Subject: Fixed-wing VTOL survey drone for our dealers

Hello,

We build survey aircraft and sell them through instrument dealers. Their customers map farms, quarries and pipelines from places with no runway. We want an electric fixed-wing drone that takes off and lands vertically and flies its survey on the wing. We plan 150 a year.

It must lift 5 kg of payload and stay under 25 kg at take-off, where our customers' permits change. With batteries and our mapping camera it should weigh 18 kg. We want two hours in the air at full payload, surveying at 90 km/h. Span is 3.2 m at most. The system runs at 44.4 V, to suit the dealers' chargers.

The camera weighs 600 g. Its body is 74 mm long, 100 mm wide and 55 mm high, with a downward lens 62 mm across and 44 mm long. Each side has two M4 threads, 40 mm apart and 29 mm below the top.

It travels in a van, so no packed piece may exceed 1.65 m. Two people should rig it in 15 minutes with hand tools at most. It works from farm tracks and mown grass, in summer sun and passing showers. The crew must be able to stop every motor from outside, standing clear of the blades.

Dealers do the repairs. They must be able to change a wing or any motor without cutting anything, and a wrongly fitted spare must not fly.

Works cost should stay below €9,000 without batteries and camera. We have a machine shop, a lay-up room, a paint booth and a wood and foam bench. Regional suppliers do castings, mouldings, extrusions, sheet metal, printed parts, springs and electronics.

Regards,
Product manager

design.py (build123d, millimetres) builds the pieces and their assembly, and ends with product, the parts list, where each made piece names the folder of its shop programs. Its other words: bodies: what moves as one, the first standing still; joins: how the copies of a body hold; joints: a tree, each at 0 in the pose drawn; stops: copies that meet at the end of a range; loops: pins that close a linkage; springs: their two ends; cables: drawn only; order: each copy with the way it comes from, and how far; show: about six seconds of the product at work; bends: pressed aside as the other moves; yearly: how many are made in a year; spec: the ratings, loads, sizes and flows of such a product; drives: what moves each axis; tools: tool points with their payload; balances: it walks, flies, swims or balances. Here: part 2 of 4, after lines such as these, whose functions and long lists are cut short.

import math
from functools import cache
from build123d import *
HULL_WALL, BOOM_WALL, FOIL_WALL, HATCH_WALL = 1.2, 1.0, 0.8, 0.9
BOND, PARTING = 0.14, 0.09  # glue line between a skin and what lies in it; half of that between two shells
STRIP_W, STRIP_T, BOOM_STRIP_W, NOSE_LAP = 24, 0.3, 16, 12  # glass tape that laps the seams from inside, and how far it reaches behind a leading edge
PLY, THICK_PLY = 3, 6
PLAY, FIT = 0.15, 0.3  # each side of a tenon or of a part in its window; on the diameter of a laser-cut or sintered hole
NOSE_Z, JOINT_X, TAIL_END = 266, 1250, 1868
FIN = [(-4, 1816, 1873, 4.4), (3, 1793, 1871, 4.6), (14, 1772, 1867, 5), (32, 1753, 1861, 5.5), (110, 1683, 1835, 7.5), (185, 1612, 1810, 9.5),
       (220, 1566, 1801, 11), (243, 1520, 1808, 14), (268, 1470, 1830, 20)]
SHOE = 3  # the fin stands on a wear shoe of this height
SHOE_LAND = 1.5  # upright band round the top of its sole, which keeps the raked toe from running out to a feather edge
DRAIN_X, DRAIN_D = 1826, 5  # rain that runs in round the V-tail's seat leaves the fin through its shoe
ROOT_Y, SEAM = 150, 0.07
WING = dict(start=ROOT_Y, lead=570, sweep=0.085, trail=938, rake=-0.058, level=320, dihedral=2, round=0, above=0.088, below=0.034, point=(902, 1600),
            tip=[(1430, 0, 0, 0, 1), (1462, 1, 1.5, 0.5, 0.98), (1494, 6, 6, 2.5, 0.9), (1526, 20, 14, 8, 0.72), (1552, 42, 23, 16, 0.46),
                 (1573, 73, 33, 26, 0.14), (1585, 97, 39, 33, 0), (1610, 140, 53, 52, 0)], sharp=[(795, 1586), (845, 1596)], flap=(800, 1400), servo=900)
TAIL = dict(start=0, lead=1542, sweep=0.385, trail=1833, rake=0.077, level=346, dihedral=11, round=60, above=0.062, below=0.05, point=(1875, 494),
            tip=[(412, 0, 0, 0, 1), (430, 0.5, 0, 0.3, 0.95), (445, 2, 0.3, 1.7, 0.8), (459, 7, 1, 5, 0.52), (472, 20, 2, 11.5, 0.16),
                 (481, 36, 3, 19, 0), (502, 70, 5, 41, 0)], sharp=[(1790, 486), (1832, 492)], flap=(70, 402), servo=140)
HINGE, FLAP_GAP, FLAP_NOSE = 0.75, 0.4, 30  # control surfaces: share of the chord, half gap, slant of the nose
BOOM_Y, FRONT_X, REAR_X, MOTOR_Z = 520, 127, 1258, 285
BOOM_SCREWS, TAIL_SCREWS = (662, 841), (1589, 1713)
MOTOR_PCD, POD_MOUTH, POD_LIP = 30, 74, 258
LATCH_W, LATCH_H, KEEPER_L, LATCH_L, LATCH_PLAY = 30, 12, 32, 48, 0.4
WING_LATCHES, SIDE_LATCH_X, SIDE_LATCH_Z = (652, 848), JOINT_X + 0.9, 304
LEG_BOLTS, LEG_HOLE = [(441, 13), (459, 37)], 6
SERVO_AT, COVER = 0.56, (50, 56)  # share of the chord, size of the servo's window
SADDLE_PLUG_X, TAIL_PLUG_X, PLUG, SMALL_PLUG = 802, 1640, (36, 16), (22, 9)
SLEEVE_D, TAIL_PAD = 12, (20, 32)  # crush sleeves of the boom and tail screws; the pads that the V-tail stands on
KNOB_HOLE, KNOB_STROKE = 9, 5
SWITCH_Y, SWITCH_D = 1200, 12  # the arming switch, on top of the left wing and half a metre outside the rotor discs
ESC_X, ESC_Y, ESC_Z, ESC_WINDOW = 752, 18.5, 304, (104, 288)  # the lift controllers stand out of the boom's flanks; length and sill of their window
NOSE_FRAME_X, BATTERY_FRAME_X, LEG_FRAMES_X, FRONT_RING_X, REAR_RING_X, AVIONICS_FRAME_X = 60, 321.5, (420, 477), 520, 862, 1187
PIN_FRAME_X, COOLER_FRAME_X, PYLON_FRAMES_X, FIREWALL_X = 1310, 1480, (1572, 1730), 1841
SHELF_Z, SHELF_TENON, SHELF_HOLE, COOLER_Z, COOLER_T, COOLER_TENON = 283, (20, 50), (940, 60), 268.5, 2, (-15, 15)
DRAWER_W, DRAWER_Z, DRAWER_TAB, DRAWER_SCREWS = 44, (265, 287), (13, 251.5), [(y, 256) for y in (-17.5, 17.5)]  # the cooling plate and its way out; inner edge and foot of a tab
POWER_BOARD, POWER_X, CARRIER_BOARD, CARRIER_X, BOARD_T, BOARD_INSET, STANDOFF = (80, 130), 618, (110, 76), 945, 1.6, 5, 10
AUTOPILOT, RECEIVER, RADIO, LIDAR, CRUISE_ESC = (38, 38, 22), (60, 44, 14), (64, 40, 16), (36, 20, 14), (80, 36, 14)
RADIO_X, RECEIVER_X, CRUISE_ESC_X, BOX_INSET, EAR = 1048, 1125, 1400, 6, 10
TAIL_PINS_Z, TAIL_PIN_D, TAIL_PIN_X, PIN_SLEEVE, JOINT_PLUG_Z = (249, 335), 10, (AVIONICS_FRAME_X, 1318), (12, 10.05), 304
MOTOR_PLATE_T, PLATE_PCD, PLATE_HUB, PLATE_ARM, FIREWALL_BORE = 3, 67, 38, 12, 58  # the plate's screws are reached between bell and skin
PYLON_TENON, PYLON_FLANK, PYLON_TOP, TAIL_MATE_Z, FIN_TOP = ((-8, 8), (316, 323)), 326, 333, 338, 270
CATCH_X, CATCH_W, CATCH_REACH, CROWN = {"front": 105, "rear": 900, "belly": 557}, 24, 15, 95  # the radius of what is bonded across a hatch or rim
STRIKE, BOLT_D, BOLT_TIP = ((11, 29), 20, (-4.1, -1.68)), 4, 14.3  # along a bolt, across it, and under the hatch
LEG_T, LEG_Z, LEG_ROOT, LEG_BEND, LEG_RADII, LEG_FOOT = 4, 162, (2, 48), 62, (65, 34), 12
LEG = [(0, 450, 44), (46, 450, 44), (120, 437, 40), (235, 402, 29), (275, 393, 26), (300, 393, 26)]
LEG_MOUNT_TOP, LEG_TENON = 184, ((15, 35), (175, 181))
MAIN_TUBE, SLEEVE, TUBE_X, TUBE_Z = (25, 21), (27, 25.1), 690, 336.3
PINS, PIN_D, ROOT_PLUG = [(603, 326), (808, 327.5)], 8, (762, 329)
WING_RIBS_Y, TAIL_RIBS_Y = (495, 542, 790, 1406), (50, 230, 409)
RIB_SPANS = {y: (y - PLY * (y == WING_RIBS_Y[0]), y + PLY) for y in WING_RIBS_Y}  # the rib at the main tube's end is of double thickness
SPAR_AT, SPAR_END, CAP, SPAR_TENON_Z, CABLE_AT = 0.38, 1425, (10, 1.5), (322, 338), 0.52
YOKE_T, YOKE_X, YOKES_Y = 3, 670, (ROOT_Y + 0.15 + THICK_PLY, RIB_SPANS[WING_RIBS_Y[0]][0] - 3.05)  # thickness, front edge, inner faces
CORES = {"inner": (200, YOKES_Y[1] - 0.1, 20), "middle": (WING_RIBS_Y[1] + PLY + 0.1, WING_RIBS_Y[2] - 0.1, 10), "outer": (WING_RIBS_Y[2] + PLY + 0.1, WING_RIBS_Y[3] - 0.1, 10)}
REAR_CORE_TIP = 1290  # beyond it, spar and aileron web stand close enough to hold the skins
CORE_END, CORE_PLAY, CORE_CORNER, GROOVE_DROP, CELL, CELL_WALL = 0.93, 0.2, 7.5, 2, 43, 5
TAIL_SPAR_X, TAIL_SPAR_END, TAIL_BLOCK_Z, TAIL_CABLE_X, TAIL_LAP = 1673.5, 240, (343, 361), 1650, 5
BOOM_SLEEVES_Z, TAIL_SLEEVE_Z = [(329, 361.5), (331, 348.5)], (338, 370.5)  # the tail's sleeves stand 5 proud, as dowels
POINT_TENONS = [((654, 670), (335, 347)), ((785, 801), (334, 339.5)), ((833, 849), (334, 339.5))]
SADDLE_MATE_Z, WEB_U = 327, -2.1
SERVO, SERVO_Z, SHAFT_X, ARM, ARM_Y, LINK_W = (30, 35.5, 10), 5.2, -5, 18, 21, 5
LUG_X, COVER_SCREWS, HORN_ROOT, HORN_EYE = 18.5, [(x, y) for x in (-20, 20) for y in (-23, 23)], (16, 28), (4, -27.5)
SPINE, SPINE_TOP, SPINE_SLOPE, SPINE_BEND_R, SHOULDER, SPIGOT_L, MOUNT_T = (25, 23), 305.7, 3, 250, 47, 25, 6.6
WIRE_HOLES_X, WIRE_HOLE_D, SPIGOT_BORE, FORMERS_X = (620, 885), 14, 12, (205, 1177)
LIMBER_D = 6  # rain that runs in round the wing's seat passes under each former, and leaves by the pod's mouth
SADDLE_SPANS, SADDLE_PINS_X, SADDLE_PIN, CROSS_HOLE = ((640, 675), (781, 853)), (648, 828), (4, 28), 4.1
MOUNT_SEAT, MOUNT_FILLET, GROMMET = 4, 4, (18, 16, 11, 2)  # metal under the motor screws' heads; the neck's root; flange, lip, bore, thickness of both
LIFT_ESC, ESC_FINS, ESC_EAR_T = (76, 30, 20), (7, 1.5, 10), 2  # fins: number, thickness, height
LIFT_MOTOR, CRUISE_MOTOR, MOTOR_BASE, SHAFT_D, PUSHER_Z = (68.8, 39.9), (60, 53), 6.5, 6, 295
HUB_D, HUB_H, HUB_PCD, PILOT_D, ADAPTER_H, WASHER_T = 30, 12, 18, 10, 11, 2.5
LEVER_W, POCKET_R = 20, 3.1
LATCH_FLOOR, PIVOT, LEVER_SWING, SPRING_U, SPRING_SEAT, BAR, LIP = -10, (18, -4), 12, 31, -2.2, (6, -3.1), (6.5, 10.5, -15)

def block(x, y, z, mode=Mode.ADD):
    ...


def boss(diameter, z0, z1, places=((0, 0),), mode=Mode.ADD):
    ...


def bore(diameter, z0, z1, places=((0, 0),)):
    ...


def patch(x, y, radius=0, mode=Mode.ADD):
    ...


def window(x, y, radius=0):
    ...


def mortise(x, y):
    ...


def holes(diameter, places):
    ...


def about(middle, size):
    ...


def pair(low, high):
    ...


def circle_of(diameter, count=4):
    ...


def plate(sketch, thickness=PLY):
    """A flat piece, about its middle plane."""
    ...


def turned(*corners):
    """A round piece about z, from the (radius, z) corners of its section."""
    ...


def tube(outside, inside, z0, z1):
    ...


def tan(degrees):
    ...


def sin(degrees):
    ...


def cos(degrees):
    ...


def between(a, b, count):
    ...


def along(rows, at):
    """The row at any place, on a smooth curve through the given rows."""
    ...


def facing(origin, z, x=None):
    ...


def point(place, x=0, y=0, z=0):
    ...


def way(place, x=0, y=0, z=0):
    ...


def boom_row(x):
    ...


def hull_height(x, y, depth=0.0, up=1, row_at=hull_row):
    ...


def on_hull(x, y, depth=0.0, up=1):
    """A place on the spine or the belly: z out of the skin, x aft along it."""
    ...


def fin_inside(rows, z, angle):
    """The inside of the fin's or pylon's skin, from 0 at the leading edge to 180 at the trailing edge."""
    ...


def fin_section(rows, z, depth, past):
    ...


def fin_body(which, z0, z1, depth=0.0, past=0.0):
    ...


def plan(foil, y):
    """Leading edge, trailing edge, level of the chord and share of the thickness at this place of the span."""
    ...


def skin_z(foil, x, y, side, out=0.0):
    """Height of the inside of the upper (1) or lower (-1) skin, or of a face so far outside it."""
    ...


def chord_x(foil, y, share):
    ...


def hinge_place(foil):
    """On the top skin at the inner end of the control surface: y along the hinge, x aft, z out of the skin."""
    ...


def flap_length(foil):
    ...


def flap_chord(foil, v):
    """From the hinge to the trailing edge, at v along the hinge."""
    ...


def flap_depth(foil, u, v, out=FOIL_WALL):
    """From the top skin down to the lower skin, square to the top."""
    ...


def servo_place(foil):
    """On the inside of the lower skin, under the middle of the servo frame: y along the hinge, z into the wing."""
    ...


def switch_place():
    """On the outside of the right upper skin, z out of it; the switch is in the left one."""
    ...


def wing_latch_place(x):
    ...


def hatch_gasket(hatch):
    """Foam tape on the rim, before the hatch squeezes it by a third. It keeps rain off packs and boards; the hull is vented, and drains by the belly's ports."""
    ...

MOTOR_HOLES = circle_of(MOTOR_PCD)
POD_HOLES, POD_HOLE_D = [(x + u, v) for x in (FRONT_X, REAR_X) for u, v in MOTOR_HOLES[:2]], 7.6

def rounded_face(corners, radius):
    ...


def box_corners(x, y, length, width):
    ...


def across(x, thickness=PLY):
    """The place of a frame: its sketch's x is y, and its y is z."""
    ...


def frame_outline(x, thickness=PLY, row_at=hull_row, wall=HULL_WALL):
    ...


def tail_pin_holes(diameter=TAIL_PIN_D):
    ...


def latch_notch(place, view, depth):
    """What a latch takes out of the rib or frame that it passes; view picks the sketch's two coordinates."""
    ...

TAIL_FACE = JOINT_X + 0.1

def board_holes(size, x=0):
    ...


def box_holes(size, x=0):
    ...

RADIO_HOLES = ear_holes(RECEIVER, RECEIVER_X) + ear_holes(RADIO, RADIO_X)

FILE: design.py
def make_avionics_shelf():
    x0, x1 = REAR_RING_X + PLY, AVIONICS_FRAME_X
    with BuildSketch() as shelf:
        Polygon((x0, -88), (x1, -54), (x1, 54), (x0, 88), align=None)
        for span in pair(*SHELF_TENON):
            patch((x0 - PLY, x0), span)
        patch((x1, x1 + THICK_PLY), about(0, 2 * SHELF_TENON[0]))
        window(about(CARRIER_X, 80), (-24, 24), 12)
        holes(3.3, board_holes(CARRIER_BOARD, CARRIER_X) + RADIO_HOLES)
        holes(24, [(x, y) for x, v in (SHELF_HOLE, (RADIO_X, 46), ((RADIO_X + RECEIVER_X) / 2, 44)) for y in (-v, v)])
    return plate(shelf.sketch)


def make_pin_frame():
    with BuildSketch() as frame:
        add(frame_outline(PIN_FRAME_X, THICK_PLY))
        tail_pin_holes()
        mortise(about(0, DRAWER_W), (COOLER_Z, COOLER_Z + COOLER_T))
        window(about(0, CRUISE_ESC[1] + 2), DRAWER_Z)
        window((-36, 36), (278, 317), 8)
    return plate(frame.sketch, THICK_PLY)


def make_cooler_frame():
    with BuildSketch() as frame:
        add(frame_outline(COOLER_FRAME_X))
        mortise(COOLER_TENON, (COOLER_Z, COOLER_Z + COOLER_T))
        window((-27, 27), (279, 322), 18)
        window((-14, 14), (254, 263), 4)
    return plate(frame.sketch)


def cooler_outline(front):
    """The cooling plate from above, with its tabs reaching forward to this x."""
    with BuildSketch() as cooler:
        patch((COOLER_FRAME_X - 1, COOLER_FRAME_X + 10), COOLER_TENON)
        chamfer(vertices().group_by(Axis.X)[-1], 5)
        patch((front, COOLER_FRAME_X - FIT), about(0, DRAWER_W))
        window((front - 1, TAIL_FACE + 3 * COOLER_T), about(0, 2 * DRAWER_TAB[0]))
        holes(3.4, box_holes(CRUISE_ESC, CRUISE_ESC_X))
    return cooler.sketch


def make_cooling_plate():  # a drawer for the cruise controller: it slides out forward when the tail boom is off
    x, z, t = TAIL_FACE, COOLER_Z, COOLER_T
    with BuildPart() as drawer:
        with BuildSketch(Plane.XZ):
            with BuildLine():
                for out in (0, t):
                    FilletPolyline((x - out, DRAWER_TAB[1]), (x - out, z + out), (COOLER_FRAME_X + 20, z + out), radius=t + out)
                Line((x, DRAWER_TAB[1]), (x - t, DRAWER_TAB[1]))
                Line((COOLER_FRAME_X + 20, z), (COOLER_FRAME_X + 20, z + t))
            make_face()
        extrude(amount=DRAWER_W, both=True)
        extrude(cooler_outline(x - 2 * t), amount=z + 2 * t, dir=(0, 0, 1), mode=Mode.INTERSECT)
        with Locations(Plane.YZ.offset(x)):
            bore(4.3, -t, 0, DRAWER_SCREWS)
    return drawer.part


def pylon_frame(x):
    with BuildSketch() as frame:
        add(frame_outline(x))
        window((-26, 26), (FIN_TOP + 6, 310), 14)
        mortise(*PYLON_TENON)
        mortise(about(0, PLY), (240, FIN_TOP - 8))
    return plate(frame.sketch)


def make_front_pylon_frame():
    return pylon_frame(PYLON_FRAMES_X[0])


def make_rear_pylon_frame():
    return pylon_frame(PYLON_FRAMES_X[1])


PLATE_SCREWS = circle_of(PLATE_PCD)


def firewall_ring():
    with BuildSketch() as ring:
        add(frame_outline(FIREWALL_X, THICK_PLY))
        holes(FIREWALL_BORE, [(0, PUSHER_Z)])
    return ring.sketch


def make_firewall():  # aluminium, tapped M3
    with BuildSketch() as wall:
        add(firewall_ring())
        with Locations((0, PUSHER_Z)):
            holes(3, PLATE_SCREWS)
    return plate(wall.sketch, THICK_PLY)


def make_motor_plate():  # comes off aft with the cruise motor on it; air and phase wires pass between its arms
    with BuildSketch() as spider:
        Circle(PLATE_HUB / 2)
        for angle in (45, -45):
            RectangleRounded(PLATE_PCD + 6.2, PLATE_ARM, 4.5, rotation=angle)
        fillet(vertices().filter_by(lambda v: abs(math.hypot(v.X, v.Y) - PLATE_HUB / 2) < 0.01), 3)
        holes(4.4, MOTOR_HOLES)
        holes(3.2, PLATE_SCREWS)
        holes(12, [(0, 0)])
    return plate(spider.sketch, MOTOR_PLATE_T)


def fin_edges(z, half):
    """From where to where the inside of the fin is wider than twice half."""
    inside = [p for p in (fin_inside(FIN, z, a) for a in between(0, 180, 721)) if p.Y >= half]
    return inside[0].X, inside[-1].X


def make_fin_core():  # carries the landing load from the shoe into the pylon frames
    levels = between(SHOE + 9, FIN_TOP - 24, 14)
    edges = [fin_edges(z, PLY / 2 + BOND) for z in levels]
    with BuildSketch() as core:
        with BuildLine():
            lead, trail = (Spline(*[(edge[k], z) for edge, z in zip(edges, levels)]) for k in (0, 1))
            Line(lead @ 0, trail @ 0)
            Polyline(lead @ 1, (PYLON_FRAMES_X[0] - 12, FIN_TOP), (PYLON_FRAMES_X[1] + 40, FIN_TOP), trail @ 1)
        make_face()
        for x in PYLON_FRAMES_X:
            mortise((x, x + PLY), (FIN_TOP - 8, FIN_TOP + 1))
        for z, size in ((50, 44), (108, 56), (178, 70)):
            holes(size, [(sum(fin_edges(z, PLY / 2)) / 2 + 2, z)])
        holes(36, [(1645, 228), (1765, 228)])
    return plate(core.sketch)


def make_fin_shoe():
    lead, trail = fin_edges(SHOE + 2, PLY / 2 + 0.4)
    with BuildPart() as shoe:
        add(Solid.make_loft([fin_section(FIN, 0, 0, 0), Pos(0, 0, -SHOE_LAND) * fin_section(FIN, SHOE - PARTING, 0, 0)]))
        extrude(shoe.faces().sort_by(Axis.Z)[-1], amount=SHOE_LAND)
        mirror(about=Plane.XZ)
        block((lead + 4, trail - 4), about(0, PLY), (SHOE - PARTING, SHOE + 9))
        bore(DRAIN_D, -1, SHOE + 10, [(DRAIN_X, 0)])
    return shoe.part


def make_pylon_block():  # its flanks are bonded to the pylon's skins, and its two pads take the V-tail's rolling moment
    x0, x1 = PYLON_FRAMES_X[0] + PLY, PYLON_FRAMES_X[1]
    screws = [(x, 0) for x in TAIL_SCREWS]
    with BuildPart() as saddle:
        add(fin_body("pylon", PYLON_FLANK, PYLON_TOP, HULL_WALL + BOND))
        mirror(about=Plane.XZ)
        block((x0, x1), (-30, 30), (PYLON_FLANK, PYLON_TOP), Mode.INTERSECT)
        block((x0, x1), (-9, 9), (PYLON_TENON[1][0], PYLON_FLANK))
        block((x0 - PLY, x1 + PLY), *PYLON_TENON)
        for x in TAIL_SCREWS:
            block(about(x, TAIL_PAD[0]), about(0, TAIL_PAD[1]), (PYLON_TOP, TAIL_BLOCK_Z[0]))
        for span in pair(9, 17):
            block((1604, 1690), span, (PYLON_FLANK, PYLON_TOP), Mode.SUBTRACT)
        bore(6, TAIL_SLEEVE_Z[0] - 10, TAIL_SLEEVE_Z[0], screws)
        bore(SLEEVE_D + FIT, TAIL_SLEEVE_Z[0], TAIL_BLOCK_Z[0], screws)
        chamfer(saddle.edges().filter_by(GeomType.CIRCLE).group_by(Axis.Z)[-1], 1)
        block(about(TAIL_PLUG_X, SMALL_PLUG[0] + FIT), about(0, SMALL_PLUG[1] + FIT), (TAIL_MATE_Z - 8, PYLON_TOP), Mode.SUBTRACT)
        for span in ((1600, 1624), about(TAIL_PLUG_X, 14), (1656, 1696)):
            block(span, (-4, 4), (310, PYLON_TOP), Mode.SUBTRACT)
    return saddle.part


# ---------------------------------------------------------------- legs
def leg_runs():
    """Lengths along the middle of the leg: root, knee, shank, ankle, foot."""
    knee, ankle = (r + LEG_T / 2 for r in LEG_RADII)
    shank = (LEG_Z - LEG_T - (knee + ankle) * (1 - cos(LEG_BEND))) / sin(LEG_BEND)
    return LEG_ROOT[1] - LEG_ROOT[0], knee * math.radians(LEG_BEND), shank, ankle * math.radians(LEG_BEND), LEG_FOOT


def make_right_leg():
    start, angle, gone = Vector(0, LEG_ROOT[0], LEG_Z - LEG_T / 2), 0, 0
    with BuildPart() as leg:
        for length, turn in zip(leg_runs(), (0, LEG_BEND, 0, -LEG_BEND, 0)):
            sections = []
            for t in between(0, 1, 9):
                chord = 2 * length / math.radians(turn) * sin(turn * t / 2) if turn else length * t
                middle, a = start + Vector(0, cos(angle + turn * t / 2), -sin(angle + turn * t / 2)) * chord, angle + turn * t
                x, width = along(LEG, gone + length * t)
                sections.append(Wire.make_rect(width, LEG_T, Plane(middle + Vector(x, 0, 0), (1, 0, 0), (0, cos(a), -sin(a)))))
            add(Solid.make_loft(sections))
            start, angle, gone = middle, a, gone + length
        bore(5.5, LEG_Z - LEG_T - 1, LEG_Z + 1, LEG_BOLTS)
    return leg.part


def make_left_leg():
    return mirror(make_right_leg(), Plane.XZ)


def belly_block(x, half, depth, flat):
    """What lies between the belly, at this depth, and a level."""
    pick = max if depth > 0 else min
    curve = [(y, pick(hull_height(at, y, depth, -1) for at in between(*x, 3))) for y in between(-half, half, 11)]
    with BuildPart() as piece:
        with BuildSketch(Plane.YZ.offset(x[0])):
            with BuildLine():
                Spline(*curve)
                Polyline(curve[-1], (half, flat), (-half, flat), curve[0])
            make_face()
        extrude(amount=x[1] - x[0])
    return piece.part


LEG_SCREWS = [(x, side * y) for side in (-1, 1) for x, y in LEG_BOLTS]


def make_leg_pad():
    with BuildPart() as pad:
        add(belly_block(about(*LEG[0][1:]), LEG_ROOT[1], -0.05, LEG_Z))
        bore(5.5, LEG_Z, LEG_MOUNT_TOP, LEG_SCREWS)
    return pad.part


def make_leg_mount():
    x0, x1 = LEG_FRAMES_X[0] + PLY, LEG_FRAMES_X[1]
    with BuildPart() as mount:
        add(belly_block((x0, x1), LEG_ROOT[1], HULL_WALL + BOND, LEG_MOUNT_TOP))
        for span in pair(*LEG_TENON[0]):
            block((x0 - PLY, x1 + PLY), span, LEG_TENON[1])
        block((451, 472), (-18, 18), (172, LEG_MOUNT_TOP), Mode.SUBTRACT)
        for span in pair(27, 44):
            block((428, 448), span, (175, LEG_MOUNT_TOP), Mode.SUBTRACT)
        bore(5.5, LEG_Z, LEG_MOUNT_TOP, LEG_SCREWS)
        bore(6, LEG_MOUNT_TOP - 8, LEG_MOUNT_TOP, LEG_SCREWS)
    return mount.part


# ---------------------------------------------------------------- wing and tail structure
def foil_outline(foil, y0, y1, rear=0.93, nose=NOSE_LAP + 0.3):
    """Side view of the room that is between the skins all the way from y0 to y1."""
    x0, x1 = plan(foil, y1)[0] + nose, chord_x(foil, y0, rear)
    xs = [x0 + (x1 - x0) * t ** 1.8 for t in between(0, 1, 24)]
    with BuildSketch() as outline:
        with BuildLine():
            top, bottom = (Spline(*[(x, pick(skin_z(foil, x, y, side, -BOND) for y in (y0, y1))) for x in xs]) for side, pick in ((1, min), (-1, max)))
            Line(top @ 0, bottom @ 0)
            Line(top @ 1, bottom @ 1)
        make_face()
    return outline.sketch


def mid_height(foil, x, y):
    return (skin_z(foil, x, y, 1) + skin_z(foil, x, y, -1)) / 2


def thickness_at(foil, x, y):
    return skin_z(foil, x, y, 1) - skin_z(foil, x, y, -1)


def lighten(foil, y, shares):
    for x in (chord_x(foil, y, share) for share in shares):
        holes(round(0.58 * thickness_at(foil, x, y)), [(x, mid_height(foil, x, y))])


def hinge_v(foil, y, u, w):
    """How far along the hinge a point lies that is at this y."""
    place = hinge_place(foil)
    return (y - point(place, u, 0, w).Y) / way(place, y=1).Y


def end_at_web(foil, y):
    place, u = hinge_place(foil), WEB_U - PLY / 2 - 0.05
    (x0, z0), (x1, z1) = (min(tuple(point(place, u, hinge_v(foil, at, u, w), w))[::2] for at in (y, y + PLY)) for w in (6, -30))
    Polygon((x1, z1), (x1 + 120, z1), (x0 + 120, z0), (x0, z0), align=None, mode=Mode.SUBTRACT)


def cap_z(y, side):
    """The middle of a spar cap."""
    x = chord_x(WING, y, SPAR_AT)
    return side * (min(side * skin_z(WING, u, y, side) for u in about(x, CAP[0])) - BOND - CAP[1] / 2)


def cap_ends(side):
    return [Vector(chord_x(WING, y, SPAR_AT), y, cap_z(y, side)) for y in (ROOT_Y + THICK_PLY + 0.3, SPAR_END)]


def cap_level(y, side):
    a, b = cap_ends(side)
    return a.Z + (b.Z - a.Z) * (y - a.Y) / (b.Y - a.Y)


def cap_place(side):
    a, b = cap_ends(side)
    return Plane((a + b) / 2, b - a, (b - a).cross(Vector(-1, 0, 0))).location


def make_spar_cap():
    a, b = cap_ends(1)
    with BuildPart() as cap:
        Box(round((b - a).length) - 2, *CAP)
    return cap.part


def spar_place():
    run = Vector(chord_x(WING, ROOT_Y + 1, SPAR_AT) - chord_x(WING, ROOT_Y, SPAR_AT), 1, 0)
    return Plane((chord_x(WING, ROOT_Y, SPAR_AT), ROOT_Y, 0), run, run.cross(Vector(0, 0, 1))).location


def spar_middle(y):
    return (cap_level(y, 1) + cap_level(y, -1)) / 2


def make_wing_spar():
    run = lambda y: (y - ROOT_Y) / way(spar_place(), x=1).Y
    ends = ROOT_Y + THICK_PLY + 0.2, SPAR_END
    with BuildSketch() as spar:
        Polygon(*[(run(y), cap_level(y, side) - side * (CAP[1] / 2 + 0.05)) for side in (-1, 1) for y in ends[::-side]], align=None)
        patch((0.3, THICK_PLY + 1), SPAR_TENON_Z)
        for y in WING_RIBS_Y:
            mortise((run(RIB_SPANS[y][0]) - 0.05, run(y + PLY) + 0.05), (spar_middle(y), 400))
    return plate(spar.sketch)


def sleeve_hole(toward):
    """The sleeve comes too close to one skin for plywood; a yoke closes the ring there."""
    holes(SLEEVE[0] + FIT, [(TUBE_X, TUBE_Z)])
    window(about(TUBE_X, 16), (TUBE_Z, TUBE_Z + 30 * toward))


def yoke(y):
    """A closed ring round the sleeve, bonded flat on a rib and against the spar: it passes on the wing's bending couple and the boom's torque."""
    x = chord_x(WING, y, SPAR_AT)
    with BuildSketch() as ring:
        add(foil_outline(WING, y, y + YOKE_T))
        patch((YOKE_X, x - PLY / 2 - 0.1), (300, 370), mode=Mode.INTERSECT)
        holes(SLEEVE[0] + 0.2, [(TUBE_X, TUBE_Z)])
        for side in (1, -1):
            mortise(about(x, CAP[0] + 0.1), (cap_level(y, side) - side * (CAP[1] / 2 + 0.1), spar_middle(y) + side * 30))
    return plate(ring.sketch, YOKE_T)


def make_root_yoke():
    return yoke(YOKES_Y[0])


def make_boom_yoke():
    return yoke(YOKES_Y[1])


def make_root_rib():
    with BuildSketch() as rib:
        add(foil_outline(WING, ROOT_Y, ROOT_Y + THICK_PLY + 0.1, nose=4.4))
        sleeve_hole(1)
        holes(PIN_D + FIT, PINS)
        mortise(about(chord_x(WING, ROOT_Y + PLY, SPAR_AT) + 0.4, PLY + 1), SPAR_TENON_Z)  # with a glue pocket behind the spar's tenon
        mortise(about(ROOT_PLUG[0], PLUG[0]), about(ROOT_PLUG[1], PLUG[1]))
        for x in WING_LATCHES:
            latch_notch(wing_latch_place(x), lambda p: (p.X, p.Z), 0)
    return plate(rib.sketch, THICK_PLY)


def wing_rib(y, shares):
    y0, y1 = RIB_SPANS[y]
    x = chord_x(WING, (y0 + y1) / 2, SPAR_AT)
    with BuildSketch() as rib:
        add(foil_outline(WING, y0, y1))
        mortise(about(x, PLY + 0.1), (300, spar_middle(y)))
        for side in (1, -1):
            mortise(about(x, CAP[0] + 0.1), (cap_level((y0 + y1) / 2, side) - side * CAP[1] / 2, spar_middle(y) + side * 30))
        lighten(WING, y, shares)
        if y < BOOM_Y:
            sleeve_hole(-1)
        for tenon in POINT_TENONS if abs(y - BOOM_Y) < 50 else ():
            mortise(*tenon)
    return plate(rib.sketch, y1 - y0)


def make_inner_boom_rib():
    return wing_rib(WING_RIBS_Y[0], (0.1, CABLE_AT))


def make_outer_boom_rib():
    return wing_rib(WING_RIBS_Y[1], (0.1, 0.29, CABLE_AT))


def make_aileron_rib():
    return wing_rib(WING_RIBS_Y[2], (0.11, 0.2, 0.29, CABLE_AT, 0.63))


def make_wing_tip_rib():
    return wing_rib(WING_RIBS_Y[3], (0.15, 0.27, CABLE_AT))


def core_span(bay, part):
    y0, y1, _ = CORES[bay]
    return y0, min(y1, REAR_CORE_TIP) if part == "rear" else y1


def core_edges(bay, part, y):
    """Front and rear edge of a core: it lies between nose strip and sleeve or spar cap, or between spar cap and trailing edge or aileron web."""
    spar = chord_x(WING, y, SPAR_AT)
    if part == "front":
        return plan(WING, y)[0] + NOSE_LAP + CORE_PLAY, (TUBE_X - SLEEVE[0] / 2 if bay == "inner" else spar - CAP[0] / 2) - CORE_PLAY
    u = WEB_U - PLY / 2 - CORE_PLAY
    w = -flap_depth(WING, u, hinge_v(WING, y, u, 0))
    return spar + CAP[0] / 2 + CORE_PLAY, point(hinge_place(WING), u, hinge_v(WING, y, u, w), w).X if bay == "outer" else chord_x(WING, y, CORE_END)


def core_curves(bay, part, y):
    x0, x1 = core_edges(bay, part, y)
    runs = [t ** 1.5 for t in between(0, 1, 14)]
    return [Edge.make_spline([Vector(x, y, skin_z(WING, x, y, side, -BOND - 0.05)) for x in (x0 + (x1 - x0) * t for t in runs)], parameters=runs) for side in (1, -1)]


def groove_line(bay):
    """The middle of the round floor of a rear core's cable groove."""
    y0, y1, width = CORES[bay]
    ends = y0 - width, SWITCH_Y if bay == "outer" else y1 + width
    return [Vector(x := chord_x(WING, y, CABLE_AT), y, mid_height(WING, x, y) - GROOVE_DROP) for y in ends]


def core_lanes(bay, part, y):
    """Front and rear side of each cell across a core. They keep clear of the cable groove."""
    (front, rear), (before, behind) = core_edges(bay, part, y), about(chord_x(WING, y, CABLE_AT), CORES[bay][2])
    bands = [(front, rear, 2)] if part == "front" else [(behind, rear, 1)] if bay == "outer" else [(front, before, 1), (behind, rear, 3)]
    walls = [between(start, end - CELL_WALL, count + 1) for start, end, count in bands]
    return [(a + CELL_WALL, b) for band in walls for a, b in zip(band, band[1:])]


def core_windows(bay, part):
    """The cells, and in the outer rear core the room for the servo and the arming switch."""
    y0, y1 = core_span(bay, part)
    rooms = [[tuple(point(servo_place(WING), u, v))[:2] for u, v in box_corners(0.5, -3, COVER[0] + 16, COVER[1] + 22)],
             box_corners(switch_place().position.X, SWITCH_Y, 24, 36)] if (bay, part) == ("outer", "rear") else []
    taken = [(min(y for _, y in room) - CELL_WALL, max(y for _, y in room) + CELL_WALL) for room in rooms]
    walls = between(y0, y1 - CELL_WALL, 1 + math.ceil((y1 - y0 - CELL_WALL) / (CELL + CELL_WALL)))
    rows = [(a + CELL_WALL, b) for a, b in zip(walls, walls[1:]) if all(b < low or a + CELL_WALL > high for low, high in taken)]
    cells = [[(p, near), (q, near), (s, far), (r, far)] for near, far in rows for (p, q), (r, s) in zip(core_lanes(bay, part, near), core_lanes(bay, part, far))]
    return [rounded_face(corners, CORE_CORNER).face() for corners in rooms + cells]


@cache
def core(bay, part):
    """A lattice of rigid foam. Over its cells the skins buckle at 6 MPa of shear or more; a rotor's full thrust puts 4.6 MPa on them."""
    sections = [Wire([top, Edge.make_line(top @ 1, bottom @ 1), bottom, Edge.make_line(bottom @ 0, top @ 0)]) for y in core_span(bay, part) for top, bottom in [core_curves(bay, part, y)]]
    with BuildPart() as foam:
        add(Solid.make_loft(sections, ruled=True))
        if part == "rear":
            a, b = groove_line(bay)
            with BuildSketch(Plane(a, (b - a).cross(Vector(0, 0, 1)), a - b)):
                with Locations((0, -20)):
                    SlotCenterToCenter(40, CORES[bay][2], rotation=90)
            extrude(amount=-(b - a).length, mode=Mode.SUBTRACT)
        extrude(core_windows(bay, part), amount=400, dir=(0, 0, 1), mode=Mode.SUBTRACT)
    return foam.part


def make_right_inner_front_core():
    return core("inner", "front")


def make_left_inner_front_core():
    return mirror(core("inner", "front"), Plane.XZ)


def make_right_inner_rear_core():
    return core("inner", "rear")


def make_left_inner_rear_core():
    return mirror(core("inner", "rear"), Plane.XZ)


def make_right_middle_front_core():
    return core("middle", "front")


def make_left_middle_front_core():
    return mirror(core("middle", "front"), Plane.XZ)


def make_right_middle_rear_core():
    return core("middle", "rear")


def make_left_middle_rear_core():
    return mirror(core("middle", "rear"), Plane.XZ)


def make_right_outer_front_core():
    return core("outer", "front")


def make_left_outer_front_core():
    return mirror(core("outer", "front"), Plane.XZ)


def make_right_outer_rear_core():
    return core("outer", "rear")


def make_left_outer_rear_core():
    return mirror(core("outer", "rear"), Plane.XZ)


def web_place(foil):
    return hinge_place(foil) * Plane((WEB_U, 0, 0), (0, 1, 0), (1, 0, 0)).location


def hinge_web(foil, y0, y1):
    """Closes the wing or tail in front of its control surface, from rib to rib."""
    faces, corners = about(WEB_U, PLY), []
    for y, pick, gap in ((y0 + PLY, max, 0.05), (y1, min, -0.05)):
        low = -flap_depth(foil, faces[1], hinge_v(foil, y, 0, 0), -BOND)
        corners.append([(pick(hinge_v(foil, y + gap, u, w) for u in faces), w) for w in (-FOIL_WALL - BOND, low)])
    with BuildSketch() as web:
        Polygon(*corners[0], *corners[1][::-1], align=None)
    return plate(web.sketch)


def make_aileron_web():
    return hinge_web(WING, WING_RIBS_Y[2], WING_RIBS_Y[3])


def make_ruddervator_web():
    return hinge_web(TAIL, TAIL_RIBS_Y[0], TAIL_RIBS_Y[2])


def hard_point_tenons(tenons):
    for x, z in tenons:
        block(x, about(0, WING_RIBS_Y[1] + PLY - WING_RIBS_Y[0]), z)


POINT_HALF = BOOM_Y - WING_RIBS_Y[0] - PLY


def make_front_hard_point():
    x, z = BOOM_SCREWS[0], BOOM_SLEEVES_Z[0][0]
    with BuildPart() as hard:
        block(about(x, 20), (-POINT_HALF, POINT_HALF), (z, z + 24))
        hard_point_tenons(POINT_TENONS[:1])
        for span in pair(POINT_HALF - 2, POINT_HALF):  # end stops for the main tube
            block((x, TUBE_X + 8), span, (z, z + 16))
        bore(SLEEVE_D + FIT, z, z + 24, [(x, 0)])
        for span in pair(9.5, 19):
            block(about(x, 14), span, (z, z + 24), Mode.SUBTRACT)
    return hard.part


def make_rear_hard_point():
    x, z = BOOM_SCREWS[1], (332, 341.5)
    with BuildPart() as hard:
        block((SADDLE_PLUG_X - 22, x + 10), (-POINT_HALF, POINT_HALF), z)
        hard_point_tenons(POINT_TENONS[1:])
        bore(SLEEVE_D + FIT, *z, [(x, 0)])
        block(about(SADDLE_PLUG_X, PLUG[0] + FIT), about(0, PLUG[1] + FIT), z, Mode.SUBTRACT)
        for span in pair(11, 19):
            block((SADDLE_PLUG_X - 18, x - 12), span, z, Mode.SUBTRACT)
    return hard.part


def crush_sleeve(z):
    return turned(*crush_profile(z[1] - z[0]))


def crush_profile(length):
    r = SLEEVE_D / 2
    return (2.65, 0), (r - 0.4, 0), (r, 0.4), (r, length - 0.4), (r - 0.4, length), (2.65, length)


def make_long_crush_sleeve():
    return crush_sleeve(BOOM_SLEEVES_Z[0])


def make_short_crush_sleeve():
    return crush_sleeve(BOOM_SLEEVES_Z[1])


def make_tail_crush_sleeve():
    return crush_sleeve(TAIL_SLEEVE_Z)


PIN_PROFILE = (0, -2), (5.5, -2), (5.5, 0), (PIN_D / 2, 0), (PIN_D / 2, 18), (PIN_D / 2 - 1.5, 23), (0, 23)


def make_incidence_pin():
    return turned(*PIN_PROFILE)


def make_main_tube():
    return tube(*MAIN_TUBE, *about(0, 2 * (WING_RIBS_Y[0] + PLY) - 1))


def make_centre_sleeve():
    return tube(*SLEEVE, -ROOT_Y, ROOT_Y)


def make_wing_sleeve():  # braided at 45 degrees and bonded at both ends: it shares the boom's torque with the skins
    return tube(*SLEEVE, ROOT_Y + 0.2, WING_RIBS_Y[0] + PLY)


def make_tail_pin():
    r, (x0, x1) = TAIL_PIN_D / 2, TAIL_PIN_X
    return turned((0, x0), (r - 1.5, x0), (r, x0 + 3), (r, x1), (0, x1))


def make_tail_pin_sleeve():  # bonded in with the tail boom in place, so that both pins run true
    return tube(*PIN_SLEEVE, AVIONICS_FRAME_X, JOINT_X)


def tail_lap(y):
    """A rib takes only a shallow notch out of the tail spar."""
    return skin_z(TAIL, TAIL_SPAR_X, y, 1) - TAIL_LAP


def make_tail_spar():
    ys = between(-TAIL_SPAR_END, TAIL_SPAR_END, 33)
    with BuildSketch() as spar:
        with BuildLine():
            top, bottom = (Spline(*[(y, pick(skin_z(TAIL, x, y, side, -BOND) for x in about(TAIL_SPAR_X, THICK_PLY))) for y in ys]) for side, pick in ((1, min), (-1, max)))
            Line(top @ 0, bottom @ 0)
            Line(top @ 1, bottom @ 1)
        make_face()
        mortise(about(0, TAIL_PAD[1]), TAIL_BLOCK_Z)
        for y in TAIL_RIBS_Y[:2]:
            for span in pair(y, y + PLY):
                mortise(span, (tail_lap(y), 450))
        holes(10, [(y, mid_height(TAIL, TAIL_SPAR_X, y)) for y in (-100, 100)])
    return plate(spar.sketch, THICK_PLY)


def tail_rib(y, shares):
    with BuildSketch() as rib:
        add(foil_outline(TAIL, y, y + PLY, 0.9))
        lighten(TAIL, y, shares)
        if y < TAIL_SPAR_END:
            mortise(about(TAIL_SPAR_X, THICK_PLY), (300, tail_lap(y)))
        if TAIL["flap"][0] < y < TAIL["flap"][1]:
            end_at_web(TAIL, y)
    return plate(rib.sketch)


def make_inner_tail_rib():
    return tail_rib(TAIL_RIBS_Y[0], (0.14, 0.23, 0.32, 0.5, 0.6))


def make_middle_tail_rib():
    return tail_rib(TAIL_RIBS_Y[1], (0.32, 0.44, 0.56))


def make_tail_tip_rib():
    return tail_rib(TAIL_RIBS_Y[2], (0.25, 0.45))

def make_tail_block():  # passes through the spar, and is bonded to it by a cheek
    (z0, z1), face, width = TAIL_BLOCK_Z, TAIL_SPAR_X - THICK_PLY / 2, about(0, TAIL_PAD[1])
    with BuildPart() as centre:
        block((TAIL_SCREWS[0] - TAIL_PAD[0] / 2, TAIL_SCREWS[1] + TAIL_PAD[0] / 2), width, TAIL_BLOCK_Z)
        block((face - 5, face), (-30, 30), TAIL_BLOCK_Z)
        block(about(TAIL_PLUG_X, SMALL_PLUG[0] + 5), about(0, SMALL_PLUG[1] + 5), (TAIL_MATE_Z + 0.5, z0))
        bore(SLEEVE_D + FIT, z0, z1, [(x, 0) for x in TAIL_SCREWS])
        block(about(TAIL_PLUG_X, SMALL_PLUG[0] + FIT), about(0, SMALL_PLUG[1] + FIT), (TAIL_MATE_Z, z1), Mode.SUBTRACT)
        block((TAIL_PLUG_X - 10, TAIL_CABLE_X + 6), width, (z0 + 6, z1 - 3), Mode.SUBTRACT)
        for span, half in (((1600, 1624), 12), ((1682, 1702), 9)):
            block(span, (-half, half), TAIL_BLOCK_Z, Mode.SUBTRACT)
    return centre.part


# ---------------------------------------------------------------- control surfaces and servos
def flap_ends(foil):
    return -1, flap_length(foil) + 1


def flap_plate(foil):
    v0, v1 = flap_ends(foil)
    with BuildSketch() as top:
        Polygon((FLAP_GAP, v0), (flap_chord(foil, v0), v0), (flap_chord(foil, v1), v1), (FLAP_GAP, v1), align=None)
    return plate(top.sketch, FOIL_WALL)


def make_aileron_plate():
    return flap_plate(WING)


def make_ruddervator_plate():
    return flap_plate(TAIL)


def tray_corners(foil, v):
    """The outside of a control surface's lower skin: top of its nose, knuckle, trailing edge."""
    chord, nose = flap_chord(foil, v), Vector(1.6, v, -1.35)
    front, trail = (Vector(u, v, -flap_depth(foil, u, v)) for u in (10, chord))
    rise = (trail.Z - front.Z) / (trail.X - front.X)
    drop = (nose.Z - front.Z - rise * (nose.X - front.X)) / (1 + rise * tan(FLAP_NOSE))
    return nose, nose + Vector(tan(FLAP_NOSE), 0, -1) * drop, trail


def horn_v(foil):
    return (hinge_place(foil).inverse() * servo_place(foil)).position.Y + ARM_Y


def horn_slot(foil):
    return (HORN_ROOT[0] - 0.3, HORN_ROOT[1] + 0.3), about(horn_v(foil), PLY + 0.4)


def flap_tray(foil):
    sections = []
    for v in flap_ends(foil):
        a, b, c = tray_corners(foil, v)
        first, second = (Vector(-run.Z, 0, run.X).normalized() * FOIL_WALL for run in (b - a, c - b))
        knuckle = b + (first + second) / (1 + first.dot(second) / FOIL_WALL ** 2)
        with BuildLine() as section:
            FilletPolyline(a, b, c, radius=2 * FOIL_WALL)
            Line(c, c + second)
            FilletPolyline(c + second, knuckle, a + first, radius=FOIL_WALL)
            Line(a + first, a)
        sections.append(section.wire())
    with BuildPart() as tray:
        add(Solid.make_loft(sections, ruled=True))
        block(*horn_slot(foil), (-30, 0), Mode.SUBTRACT)
    return tray.part


def make_right_aileron_tray():
    return flap_tray(WING)


def make_left_aileron_tray():
    return mirror(flap_tray(WING), Plane.XZ)


def make_right_ruddervator_tray():
    return flap_tray(TAIL)


def make_left_ruddervator_tray():
    return mirror(flap_tray(TAIL), Plane.XZ)


def hinge_tape(foil):
    with BuildPart() as tape:
        block((-8, 8), about(0, round(flap_length(foil))), (0.02, 0.14))
    return tape.part


def make_aileron_hinge():
    return hinge_tape(WING)


def make_ruddervator_hinge():
    return hinge_tape(TAIL)


def make_control_horn():
    (u0, u1), top = HORN_ROOT, -FOIL_WALL - 0.1
    with BuildPart() as horn:
        with BuildSketch(Plane.XZ):
            Polygon((u0, top), (u0, -14), (-1, -26), (3, -33.5), (u1, -14), (u1, top), align=None)
            fillet(vertices().sort_by(Axis.X)[:2], 3)
            holes(2.2, [HORN_EYE])
        extrude(amount=PLY / 2, both=True)
    return horn.part


def make_servo_frame():
    half, shelf = SERVO[0] / 2 + 0.2, SERVO_Z + 1
    with BuildPart() as frame:
        block(about(0, COVER[0] + 8), about(0, COVER[1] + 8), (0, 1.6))
        block((-half - 1.6, half + 1.6), (-26.6, 26.6), (0, SERVO[2] + 0.4))
        block((-LUG_X - 3.5, LUG_X + 3.5), (-6, 6), (0, shelf + 6))
        boss(6, 0, 7.5, COVER_SCREWS)
        block((-half, half), (-25, 25), (0, 20), Mode.SUBTRACT)
        block((-LUG_X - 3.5, LUG_X + 3.5), (-4.2, 4.2), (0, shelf), Mode.SUBTRACT)
        bore(1.7, 0, 20, [*COVER_SCREWS, (-LUG_X, 0), (LUG_X, 0)])
    return frame.part


def make_servo_cover():
    with BuildSketch() as cover:
        RectangleRounded(COVER[0] - 0.8, COVER[1] - 0.8, 3)
        window(about(SHAFT_X, 24), about(ARM_Y, PLY + 1.2), 1)
        holes(2.4, COVER_SCREWS)
    return plate(cover.sketch, FOIL_WALL)


ALONG_Y = Rot(-90, 0, 0)


def make_servo_case():
    with BuildPart() as case:
        Box(*SERVO)
        fillet(case.edges().filter_by(Axis.Y), 1.5)
        block((-LUG_X - 3, LUG_X + 3), (-4, 4), (-1, 1))
        bore(2.4, -1, 1, [(-LUG_X, 0), (LUG_X, 0)])
        with Locations(Pos(SHAFT_X, 0, 0) * ALONG_Y):
            bore(5.1, SERVO[1] / 2 - 8, SERVO[1] / 2)
    return case.part


def make_servo_arm():  # output shaft along y, arm toward -z
    with BuildPart() as arm:
        with BuildSketch(Plane.XZ.offset(-ARM_Y)):
            Circle(4)
            with Locations((0, -ARM / 2)):
                SlotCenterToCenter(ARM, 5.6, rotation=90)
            holes(2.1, [(0, -ARM)])
        extrude(amount=PLY / 2, both=True)
        with Locations(ALONG_Y):
            boss(5, SERVO[1] / 2 - 7.9, ARM_Y)
    return arm.part


def link_ends(foil):
    """Middles of the two ball links: on the servo's arm and on the horn."""
    beside = (PLY + LINK_W) / 2
    return point(servo_place(foil), SHAFT_X, ARM_Y + beside, SERVO_Z - ARM), point(hinge_place(foil), HORN_EYE[0], horn_v(foil) + beside, HORN_EYE[1])


def pushrod(foil):
    a, b = link_ends(foil)
    ends = [(0, 0), ((b - a).length, 0)]
    with BuildPart() as rod:
        boss(7.4, -1.5, 1.5, ends)
        with Locations(Rot(0, 90, 0)):
            boss(3, 3, ends[1][0] - 3)
            boss(4.4, 3.2, 15)
            boss(4.4, ends[1][0] - 15, ends[1][0] - 3.2)
        with Locations(*ends):
            Sphere(2.45, mode=Mode.SUBTRACT)
    return rod.part


def make_aileron_pushrod():
    return pushrod(WING)


def make_ruddervator_pushrod():
    return pushrod(TAIL)


def make_link_ball():
    with BuildPart() as ball:
        Sphere(2.4)
        boss(3.2, -LINK_W / 2, LINK_W / 2)
        bore(2.1, -LINK_W, LINK_W)
    return ball.part


# ---------------------------------------------------------------- latches and hatch fittings
def latch_block(u0, u1, pocket):
    """A latch's housing or keeper from u0, at the joint, to u1; its lip bears behind the rib."""
    sign = 1 if u1 > 0 else -1
    with BuildPart() as body:
        with BuildSketch(Plane.XY.offset(-LATCH_H)):
            patch((u0, u1), about(0, LATCH_W))
            fillet(vertices().group_by(Axis.X)[-1 if sign > 0 else 0], 4)
        extrude(amount=LATCH_H)
        block((sign * LIP[0], sign * LIP[1]), about(0, LATCH_W), (LIP[2], -LATCH_H))
        with BuildSketch(Plane.XY.offset(LATCH_FLOOR)):
            patch(pocket, about(0, LEVER_W + 0.4), POCKET_R)
        extrude(amount=LATCH_H, mode=Mode.SUBTRACT)
    return body.part


def make_latch_housing():
    with BuildPart() as housing:
        add(latch_block(0.2, LATCH_L, (-5, LATCH_L - 2.5)))
        with Locations(Pos(PIVOT[0], 0, PIVOT[1]) * ALONG_Y):
            bore(2.98, -LATCH_W, LATCH_W)
    return housing.part


def make_latch_keeper():
    with BuildPart() as keeper:
        add(latch_block(-0.2, -KEEPER_L, (2.5 - KEEPER_L, -BAR[0])))
        block((-BAR[0] - 4, 0), about(0, LEVER_W + 0.4), (BAR[1], 0), Mode.SUBTRACT)
    return keeper.part


HOOK, HOOK_LOW, RAMP, LEVER_END, LEVER_UNDER = (-16, -BAR[0] - 0.2), -6.5, (30, 8.5), 44, BAR[1] + 0.1  # the ramp's angle and length: it begins 1.5 above the bar
LEVER_STEPS = [(HOOK, HOOK_LOW), ((8, 12), LATCH_FLOOR), ((12, 22), -7.5), ((LEVER_END - 4, LEVER_END), -4.6)]  # hook, rest stop, hub, end stop


def lever_outline():
    with BuildSketch() as outline:
        Polygon(*[(u, side * half) for side in (-1, 1) for u, half in ((HOOK[0], 5.5), (0, LEVER_W / 2), (LEVER_END, LEVER_W / 2))[::-side]], align=None)
        fillet(vertices().group_by(Axis.X)[-1], POCKET_R)
    return outline.sketch


def make_latch_lever():  # a ramp rides over the keeper's bar, and the hook drops behind it
    with BuildPart() as lever:
        block((HOOK[0], LEVER_END), about(0, LEVER_W), (LEVER_UNDER, 0))
        for span, low in LEVER_STEPS:
            block(span, about(0, LEVER_W), (low, LEVER_UNDER))
        with BuildSketch(Plane.XZ):
            Polygon((HOOK[0], HOOK_LOW), (HOOK[0] + RAMP[1], HOOK_LOW), (HOOK[0], HOOK_LOW + RAMP[1] * tan(RAMP[0])), align=None)
            with Locations(PIVOT):
                Circle(1.55)
        extrude(amount=LEVER_W, both=True, mode=Mode.SUBTRACT)
        extrude(lever_outline(), amount=LATCH_H, dir=(0, 0, -1), mode=Mode.INTERSECT)
        bore(6.6, LEVER_UNDER, SPRING_SEAT, [(SPRING_U, 0)])
    return lever.part


LATCH_SPRING = dict(wire=0.6, outer=6, active_coils=4, free_length=11, fitted_length=SPRING_SEAT - LATCH_FLOOR)


def make_latch_spring():
    return tube(LATCH_SPRING["outer"], LATCH_SPRING["outer"] - 2 * LATCH_SPRING["wire"], 0, LATCH_SPRING["fitted_length"])


def make_latch_pin():  # ISO 2338
    return turned((0, 0), (1.2, 0), (1.5, 0.3), (1.5, LATCH_W - 0.3), (1.2, LATCH_W), (0, LATCH_W))


BOLT_W = STRIKE[2][0] - 0.1 - BOLT_D / 2
BOLT_AXIS = Pos(0, 0, BOLT_W) * Rot(0, 90, 0)


def make_bolt_case():  # wide enough to close the knob's hole in the hatch
    with BuildPart() as case:
        block((-16, 7), about(0, KNOB_HOLE + 3), (BOLT_W - 3.3, -0.22))
        with Locations(BOLT_AXIS):
            bore(BOLT_D + 0.1, -14.5, 7)
        block((-KNOB_STROKE - 1.5, 1.5), (-1.6, 1.6), (BOLT_W, 0), Mode.SUBTRACT)
    return case.part


def make_bolt_pin():
    r = BOLT_D / 2
    with BuildPart() as pin:
        add(BOLT_AXIS * turned((0, -9), (r, -9), (r, BOLT_TIP - 0.5), (r - 0.5, BOLT_TIP), (0, BOLT_TIP)))
        boss(3, BOLT_W, 7)
        fillet(pin.edges().sort_by(Axis.Z)[-1], 1)
    return pin.part


def crowned(length, width, height, radius):
    """A block whose top follows the hull's curve."""
    with BuildPart() as piece:
        with BuildSketch(Plane.YZ.offset(length[0])):
            with Locations((0, height[1] - radius)):
                Circle(radius)
            patch(about(0, width), (height[0], height[1] + 1), mode=Mode.INTERSECT)
        extrude(amount=length[1] - length[0])
    return piece.part


def make_bolt_strike():  # spreads a bolt's pull over the rim and the skin behind it
    return crowned(*STRIKE, CROWN)


def make_hatch_catch():  # a sprung tongue that hooks 2 mm under the rim at the hatch's front end
    with BuildPart() as catch:
        with BuildSketch(Plane.XZ):
            Polygon((4, -0.15), (-8, -0.15), (-8, -14.4), (-9.2, -14.4), (1.7 - CATCH_REACH, -1.62), (-CATCH_REACH, -1.62), (-10.4, -16), (-6.4, -16), (-6.4, -1.75), (4, -1.75), align=None)
        axis, arc = Axis((0, 0, -CROWN), (1, 0, 0)), math.degrees(CATCH_W / CROWN)
        revolve(catch.pending_faces.pop().rotate(axis, -arc / 2), axis, arc)
    return catch.part


def catch_place(hatch):
    """On the inside of a hatch, lying along the chord from the catch's foot to its tip."""
    up = -1 if hatch == "belly" else 1
    foot = on_hull(CATCH_X[hatch], 0, HATCH_WALL, up)
    aft = foot.position - on_hull(point(foot, x=-CATCH_REACH).X, 0, HATCH_WALL, up).position
    return Plane(foot.position, aft, aft.cross(Vector(0, up, 0))).location


def make_front_gasket():
    return hatch_gasket("front")


def make_rear_gasket():
    return hatch_gasket("rear")


def make_belly_gasket():
    return hatch_gasket("belly")


# ---------------------------------------------------------------- inside of a boom
SPINE_X = (FRONT_X + REAR_X) / 2


def spine_z(x):
    return SPINE_TOP - tan(SPINE_SLOPE) * abs(x - SPINE_X)


def on_spine(x):
    """z runs aft along the spine, x up."""
    slope = SPINE_SLOPE if x < SPINE_X else -SPINE_SLOPE
    return Plane((x, 0, spine_z(x)), (-sin(slope), 0, cos(slope)), (cos(slope), 0, sin(slope))).location


GROMMETS = [on_spine(x) * Rot(0, 0, angle) for x, angle in zip(WIRE_HOLES_X, (180, 0))]
MOUNT_SCREWS_X = about(SPINE_X, REAR_X - FRONT_X - 2 * SHOULDER - SPIGOT_L * cos(SPINE_SLOPE))


def make_boom_spine():
    with BuildPart() as spine:
        with BuildLine() as path:
            FilletPolyline(*[(x, 0, spine_z(x)) for x in (FRONT_X + SHOULDER, SPINE_X, REAR_X - SHOULDER)], radius=SPINE_BEND_R)
        with BuildSketch(Plane(on_spine(FRONT_X + SHOULDER))):
            Circle(SPINE[0] / 2)
            Circle(SPINE[1] / 2, mode=Mode.SUBTRACT)
        sweep(path=path.wire())
        with Locations(*[place * ALONG_Y for place in GROMMETS]):
            bore(WIRE_HOLE_D, 0, SPINE[0])
        with Locations(*[on_spine(x) * ALONG_Y for x in (*SADDLE_PINS_X, *MOUNT_SCREWS_X)]):  # drilled in one jig: they clock saddles and motor mounts
            bore(CROSS_HOLE, -SPINE[0], SPINE[0])
    return spine.part


MOUNT_SHOULDER = Pos(-FRONT_X, 0, -MOTOR_Z) * on_spine(FRONT_X + SHOULDER)
MOUNT_BLOCK, SPIGOT_D = (37, 13, -19.5, MOUNT_T), SPINE[1] - FIT  # front face, half width, bottom, top


def mount_outline(length):
    with BuildSketch() as outline:
        Circle(MOTOR_PCD / 2 + 6)
        patch((0, length), about(0, 2 * MOUNT_BLOCK[1]))
        fillet(vertices().filter_by_position(Axis.X, 1, 20), 8)
    return outline.sketch


def make_motor_mount():
    face, half, low, high = MOUNT_BLOCK
    with BuildPart() as mount:
        extrude(mount_outline(face), amount=MOUNT_T)
        block((face, SHOULDER + 3), (-half, half), (low, high))
        fillet(mount.edges().filter_by(Axis.Y).filter_by_position(Axis.Z, -0.1, 0.1).sort_by(Axis.X)[-1], MOUNT_FILLET)
        split(bisect_by=Plane(MOUNT_SHOULDER), keep=Keep.BOTTOM)
        add(MOUNT_SHOULDER * turned((0, -1), (SPIGOT_D / 2, -1), (SPIGOT_D / 2, SPIGOT_L - 0.4), (SPIGOT_D / 2 - 0.4, SPIGOT_L), (0, SPIGOT_L)))
        with Locations(MOUNT_SHOULDER):
            bore(SPIGOT_BORE, -14, SPIGOT_L)
        with Locations(MOUNT_SHOULDER * Pos(0, 0, SPIGOT_L / 2) * ALONG_Y):
            bore(4, -SPIGOT_D, SPIGOT_D)  # tapped M4
        bore(4.3, 0, MOUNT_T, MOTOR_HOLES)
        bore(POD_HOLE_D, MOUNT_SEAT, MOUNT_T, MOTOR_HOLES)
        bore(12, 0, MOUNT_T)
    return mount.part


def former(x):
    with BuildSketch() as ring:
        add(frame_outline(x, PLY, boom_row, BOOM_WALL))
        holes(SPINE[0] + 0.4, [(0, spine_z(x + PLY / 2))])
        holes(LIMBER_D, [(0, hull_height(x + PLY / 2, 0, BOOM_WALL, -1, boom_row))])
    return plate(ring.sketch)


def make_front_former():
    return former(FORMERS_X[0])


def make_rear_former():
    return former(FORMERS_X[1])


SADDLE_D, ESC_SCREWS = SPINE[0] + 3.5, [(u, 0) for u in about(0, LIFT_ESC[0] + EAR)]
LIFT_ESCS = [facing((ESC_X, side * ESC_Y, ESC_Z), (0, side, 0)) for side in (-1, 1)]


def saddle(k, top):
    """A sleeve that is pinned and bonded to the spine, with a bulkhead for the shell and a boss for one boom screw."""
    x, seat_z, span = BOOM_SCREWS[k], BOOM_SLEEVES_Z[k][0], SADDLE_SPANS[k]
    middle = sum(span) / 2
    with BuildPart() as piece:
        extrude(across(x - 3, 0) * frame_outline(x - 3, 6, boom_row, BOOM_WALL), amount=6, dir=(1, 0, 0))
        split(bisect_by=Plane.XY.offset(top), keep=Keep.BOTTOM)
        block(about(x, 8), pair(10, 30)[1 - k], (spine_z(x) + 1, top), Mode.SUBTRACT)  # the phase wires pass here
        with Locations(on_spine(middle)):
            boss(SADDLE_D, *about(0, span[1] - span[0]))
        block((span[0] + 1, span[1] - 1), (-10, 10), (spine_z(middle), top))
        boss(SLEEVE_D, top, seat_z, [(x, 0)])
        with Locations(on_spine(SADDLE_PINS_X[k]) * ALONG_Y):
            bore(CROSS_HOLE, -SADDLE_D, SADDLE_D)
        with Locations(on_spine(middle)):
            bore(SPINE[0] + FIT, -50, 50)
        bore(6, seat_z - 9, seat_z, [(x, 0)])
    return piece.part


def make_front_saddle():
    return saddle(0, 319)


def make_rear_saddle():  # it reaches forward, and carries a lift controller on each side
    floor = SADDLE_MATE_Z - PLUG_H
    with BuildPart() as piece:
        add(saddle(1, 323))
        with Locations(on_spine(ESC_X)):
            boss(SADDLE_D, ESC_SCREWS[0][0] - 3, SADDLE_SPANS[1][0] - ESC_X + 2)
        for u, _ in ESC_SCREWS:
            block(about(ESC_X + u, 8), (-ESC_Y, ESC_Y), about(ESC_Z, 20))
        with Locations(on_spine(ESC_X)):
            bore(SPINE[0] + FIT, -60, 60)
        with Locations(*LIFT_ESCS):
            bore(4, -4.6, 0, ESC_SCREWS)
        block(about(SADDLE_PLUG_X, PLUG[0] + FIT), about(0, PLUG[1] + FIT), (floor, 330), Mode.SUBTRACT)
        block(about(SADDLE_PLUG_X, PLUG[0] - 6), (-11, 11), (floor + 1.5, 330), Mode.SUBTRACT)
    return piece.part


def make_saddle_pin():  # ISO 2338
    r, length = SADDLE_PIN[0] / 2, SADDLE_PIN[1]
    return turned((0, 0), (r - 0.4, 0), (r, 0.4), (r, length - 0.4), (r - 0.4, length), (0, length))


def make_grommet():  # as it lies round the spine, which runs along z
    flange, lip, inside, thickness = GROMMET
    with BuildPart() as grommet:
        for across, outer, inner in ((flange, SPINE[0] + 2 * thickness, SPINE[0]), (WIRE_HOLE_D, *SPINE), (lip, SPINE[1], SPINE[1] - 2 * thickness)):
            with BuildPart():
                add(tube(outer, inner, -flange, flange))
                with Locations(ALONG_Y):
                    boss(across, 0, SPINE[0], mode=Mode.INTERSECT)
        with Locations(ALONG_Y):
            bore(inside, 0, SPINE[0])
    return grommet.part


# ---------------------------------------------------------------- drives; z runs from a motor's base toward its propeller
def bearing_seats(motor):
    return 1.5, motor[1] - 14


def motor_base(motor):
    low, high = bearing_seats(motor)
    with BuildPart() as base:
        boss(46, 0, MOTOR_BASE)
        boss(20, 0, high + 5)
        bore(15, 0, low + 5)
        bore(15, high, high + 5)
        bore(12.5, 0, high)
        bore(4, 0, MOTOR_BASE, MOTOR_HOLES)
        with PolarLocations(18, 4):
            bore(6, 0, MOTOR_BASE)
    return base.part


def motor_stator(motor):  # 24 wound teeth
    tip = motor[0] / 2 - 4.6
    with BuildPart() as stator:
        with BuildSketch(Plane.XY.offset(MOTOR_BASE + 4)):
            Circle(tip - 9)
            with PolarLocations(tip - 5.5, 24):
                Rectangle(10.8, 4.2)
            Circle(10, mode=Mode.SUBTRACT)
        extrude(amount=motor[1] - MOTOR_BASE - 16)
    return stator.part


def motor_bell(motor):  # 28 magnets, shaft and circlip
    r, h, shaft = motor[0] / 2, motor[1], SHAFT_D / 2
    with BuildPart() as bell:
        add(turned((0, 0.4), (shaft + 1.5, 0.4), (shaft + 1.5, 1.45), (shaft, 1.45), (shaft, h - 8.95), (shaft + 1.5, h - 8.95), (shaft + 1.5, h - 7.5),
                   (HUB_D / 2, h - 7.5), (r - 2, h - 11), (r - 2, MOTOR_BASE + 1.5), (r, MOTOR_BASE + 1.5), (r, h - 10), (r - 2, h - 8),
                   (HUB_D / 2, h - 3), (HUB_D / 2, h), (shaft, h), (shaft, h + 4), (0, h + 4)))
        with PolarLocations(r - 3, 28):
            block((-1, 1.2), (-2.5, 2.5), (MOTOR_BASE + 4, h - 12))
        bore(9, h - 11, h, circle_of(r + HUB_D / 2 - 3, 8))
        bore(3, h - 6, h, circle_of(HUB_PCD))
    return bell.part


def make_lift_motor_base():
    return motor_base(LIFT_MOTOR)


def make_lift_motor_stator():
    return motor_stator(LIFT_MOTOR)


def make_lift_motor_bell():
    return motor_bell(LIFT_MOTOR)


def make_cruise_motor_base():
    return motor_base(CRUISE_MOTOR)


def make_cruise_motor_stator():
    return motor_stator(CRUISE_MOTOR)


def make_cruise_motor_bell():
    return motor_bell(CRUISE_MOTOR)


def make_motor_bearing():  # 696, 6 x 15 x 5, as one ring with play round the shaft
    return tube(15, SHAFT_D + 0.04, 0, 5)


ADAPTER_PROFILE = ((3.05, 0), (HUB_D / 2 - 0.4, 0), (HUB_D / 2, 0.4), (HUB_D / 2, ADAPTER_H - 0.4), (HUB_D / 2 - 0.4, ADAPTER_H), (PILOT_D / 2 - 0.03, ADAPTER_H),
                   (PILOT_D / 2 - 0.03, ADAPTER_H + 3.6), (PILOT_D / 2 - 0.43, ADAPTER_H + 4), (3.05, ADAPTER_H + 4))


def make_propeller_adapter():
    with BuildPart() as adapter:
        add(turned(*ADAPTER_PROFILE))
        bore(3.3, 0, ADAPTER_H, circle_of(HUB_PCD))
    return adapter.part


def make_propeller_washer():
    with BuildSketch() as washer:
        Circle(HUB_D / 2 - 1)
        holes(3.3, circle_of(HUB_PCD))
    return plate(washer.sketch, WASHER_T)
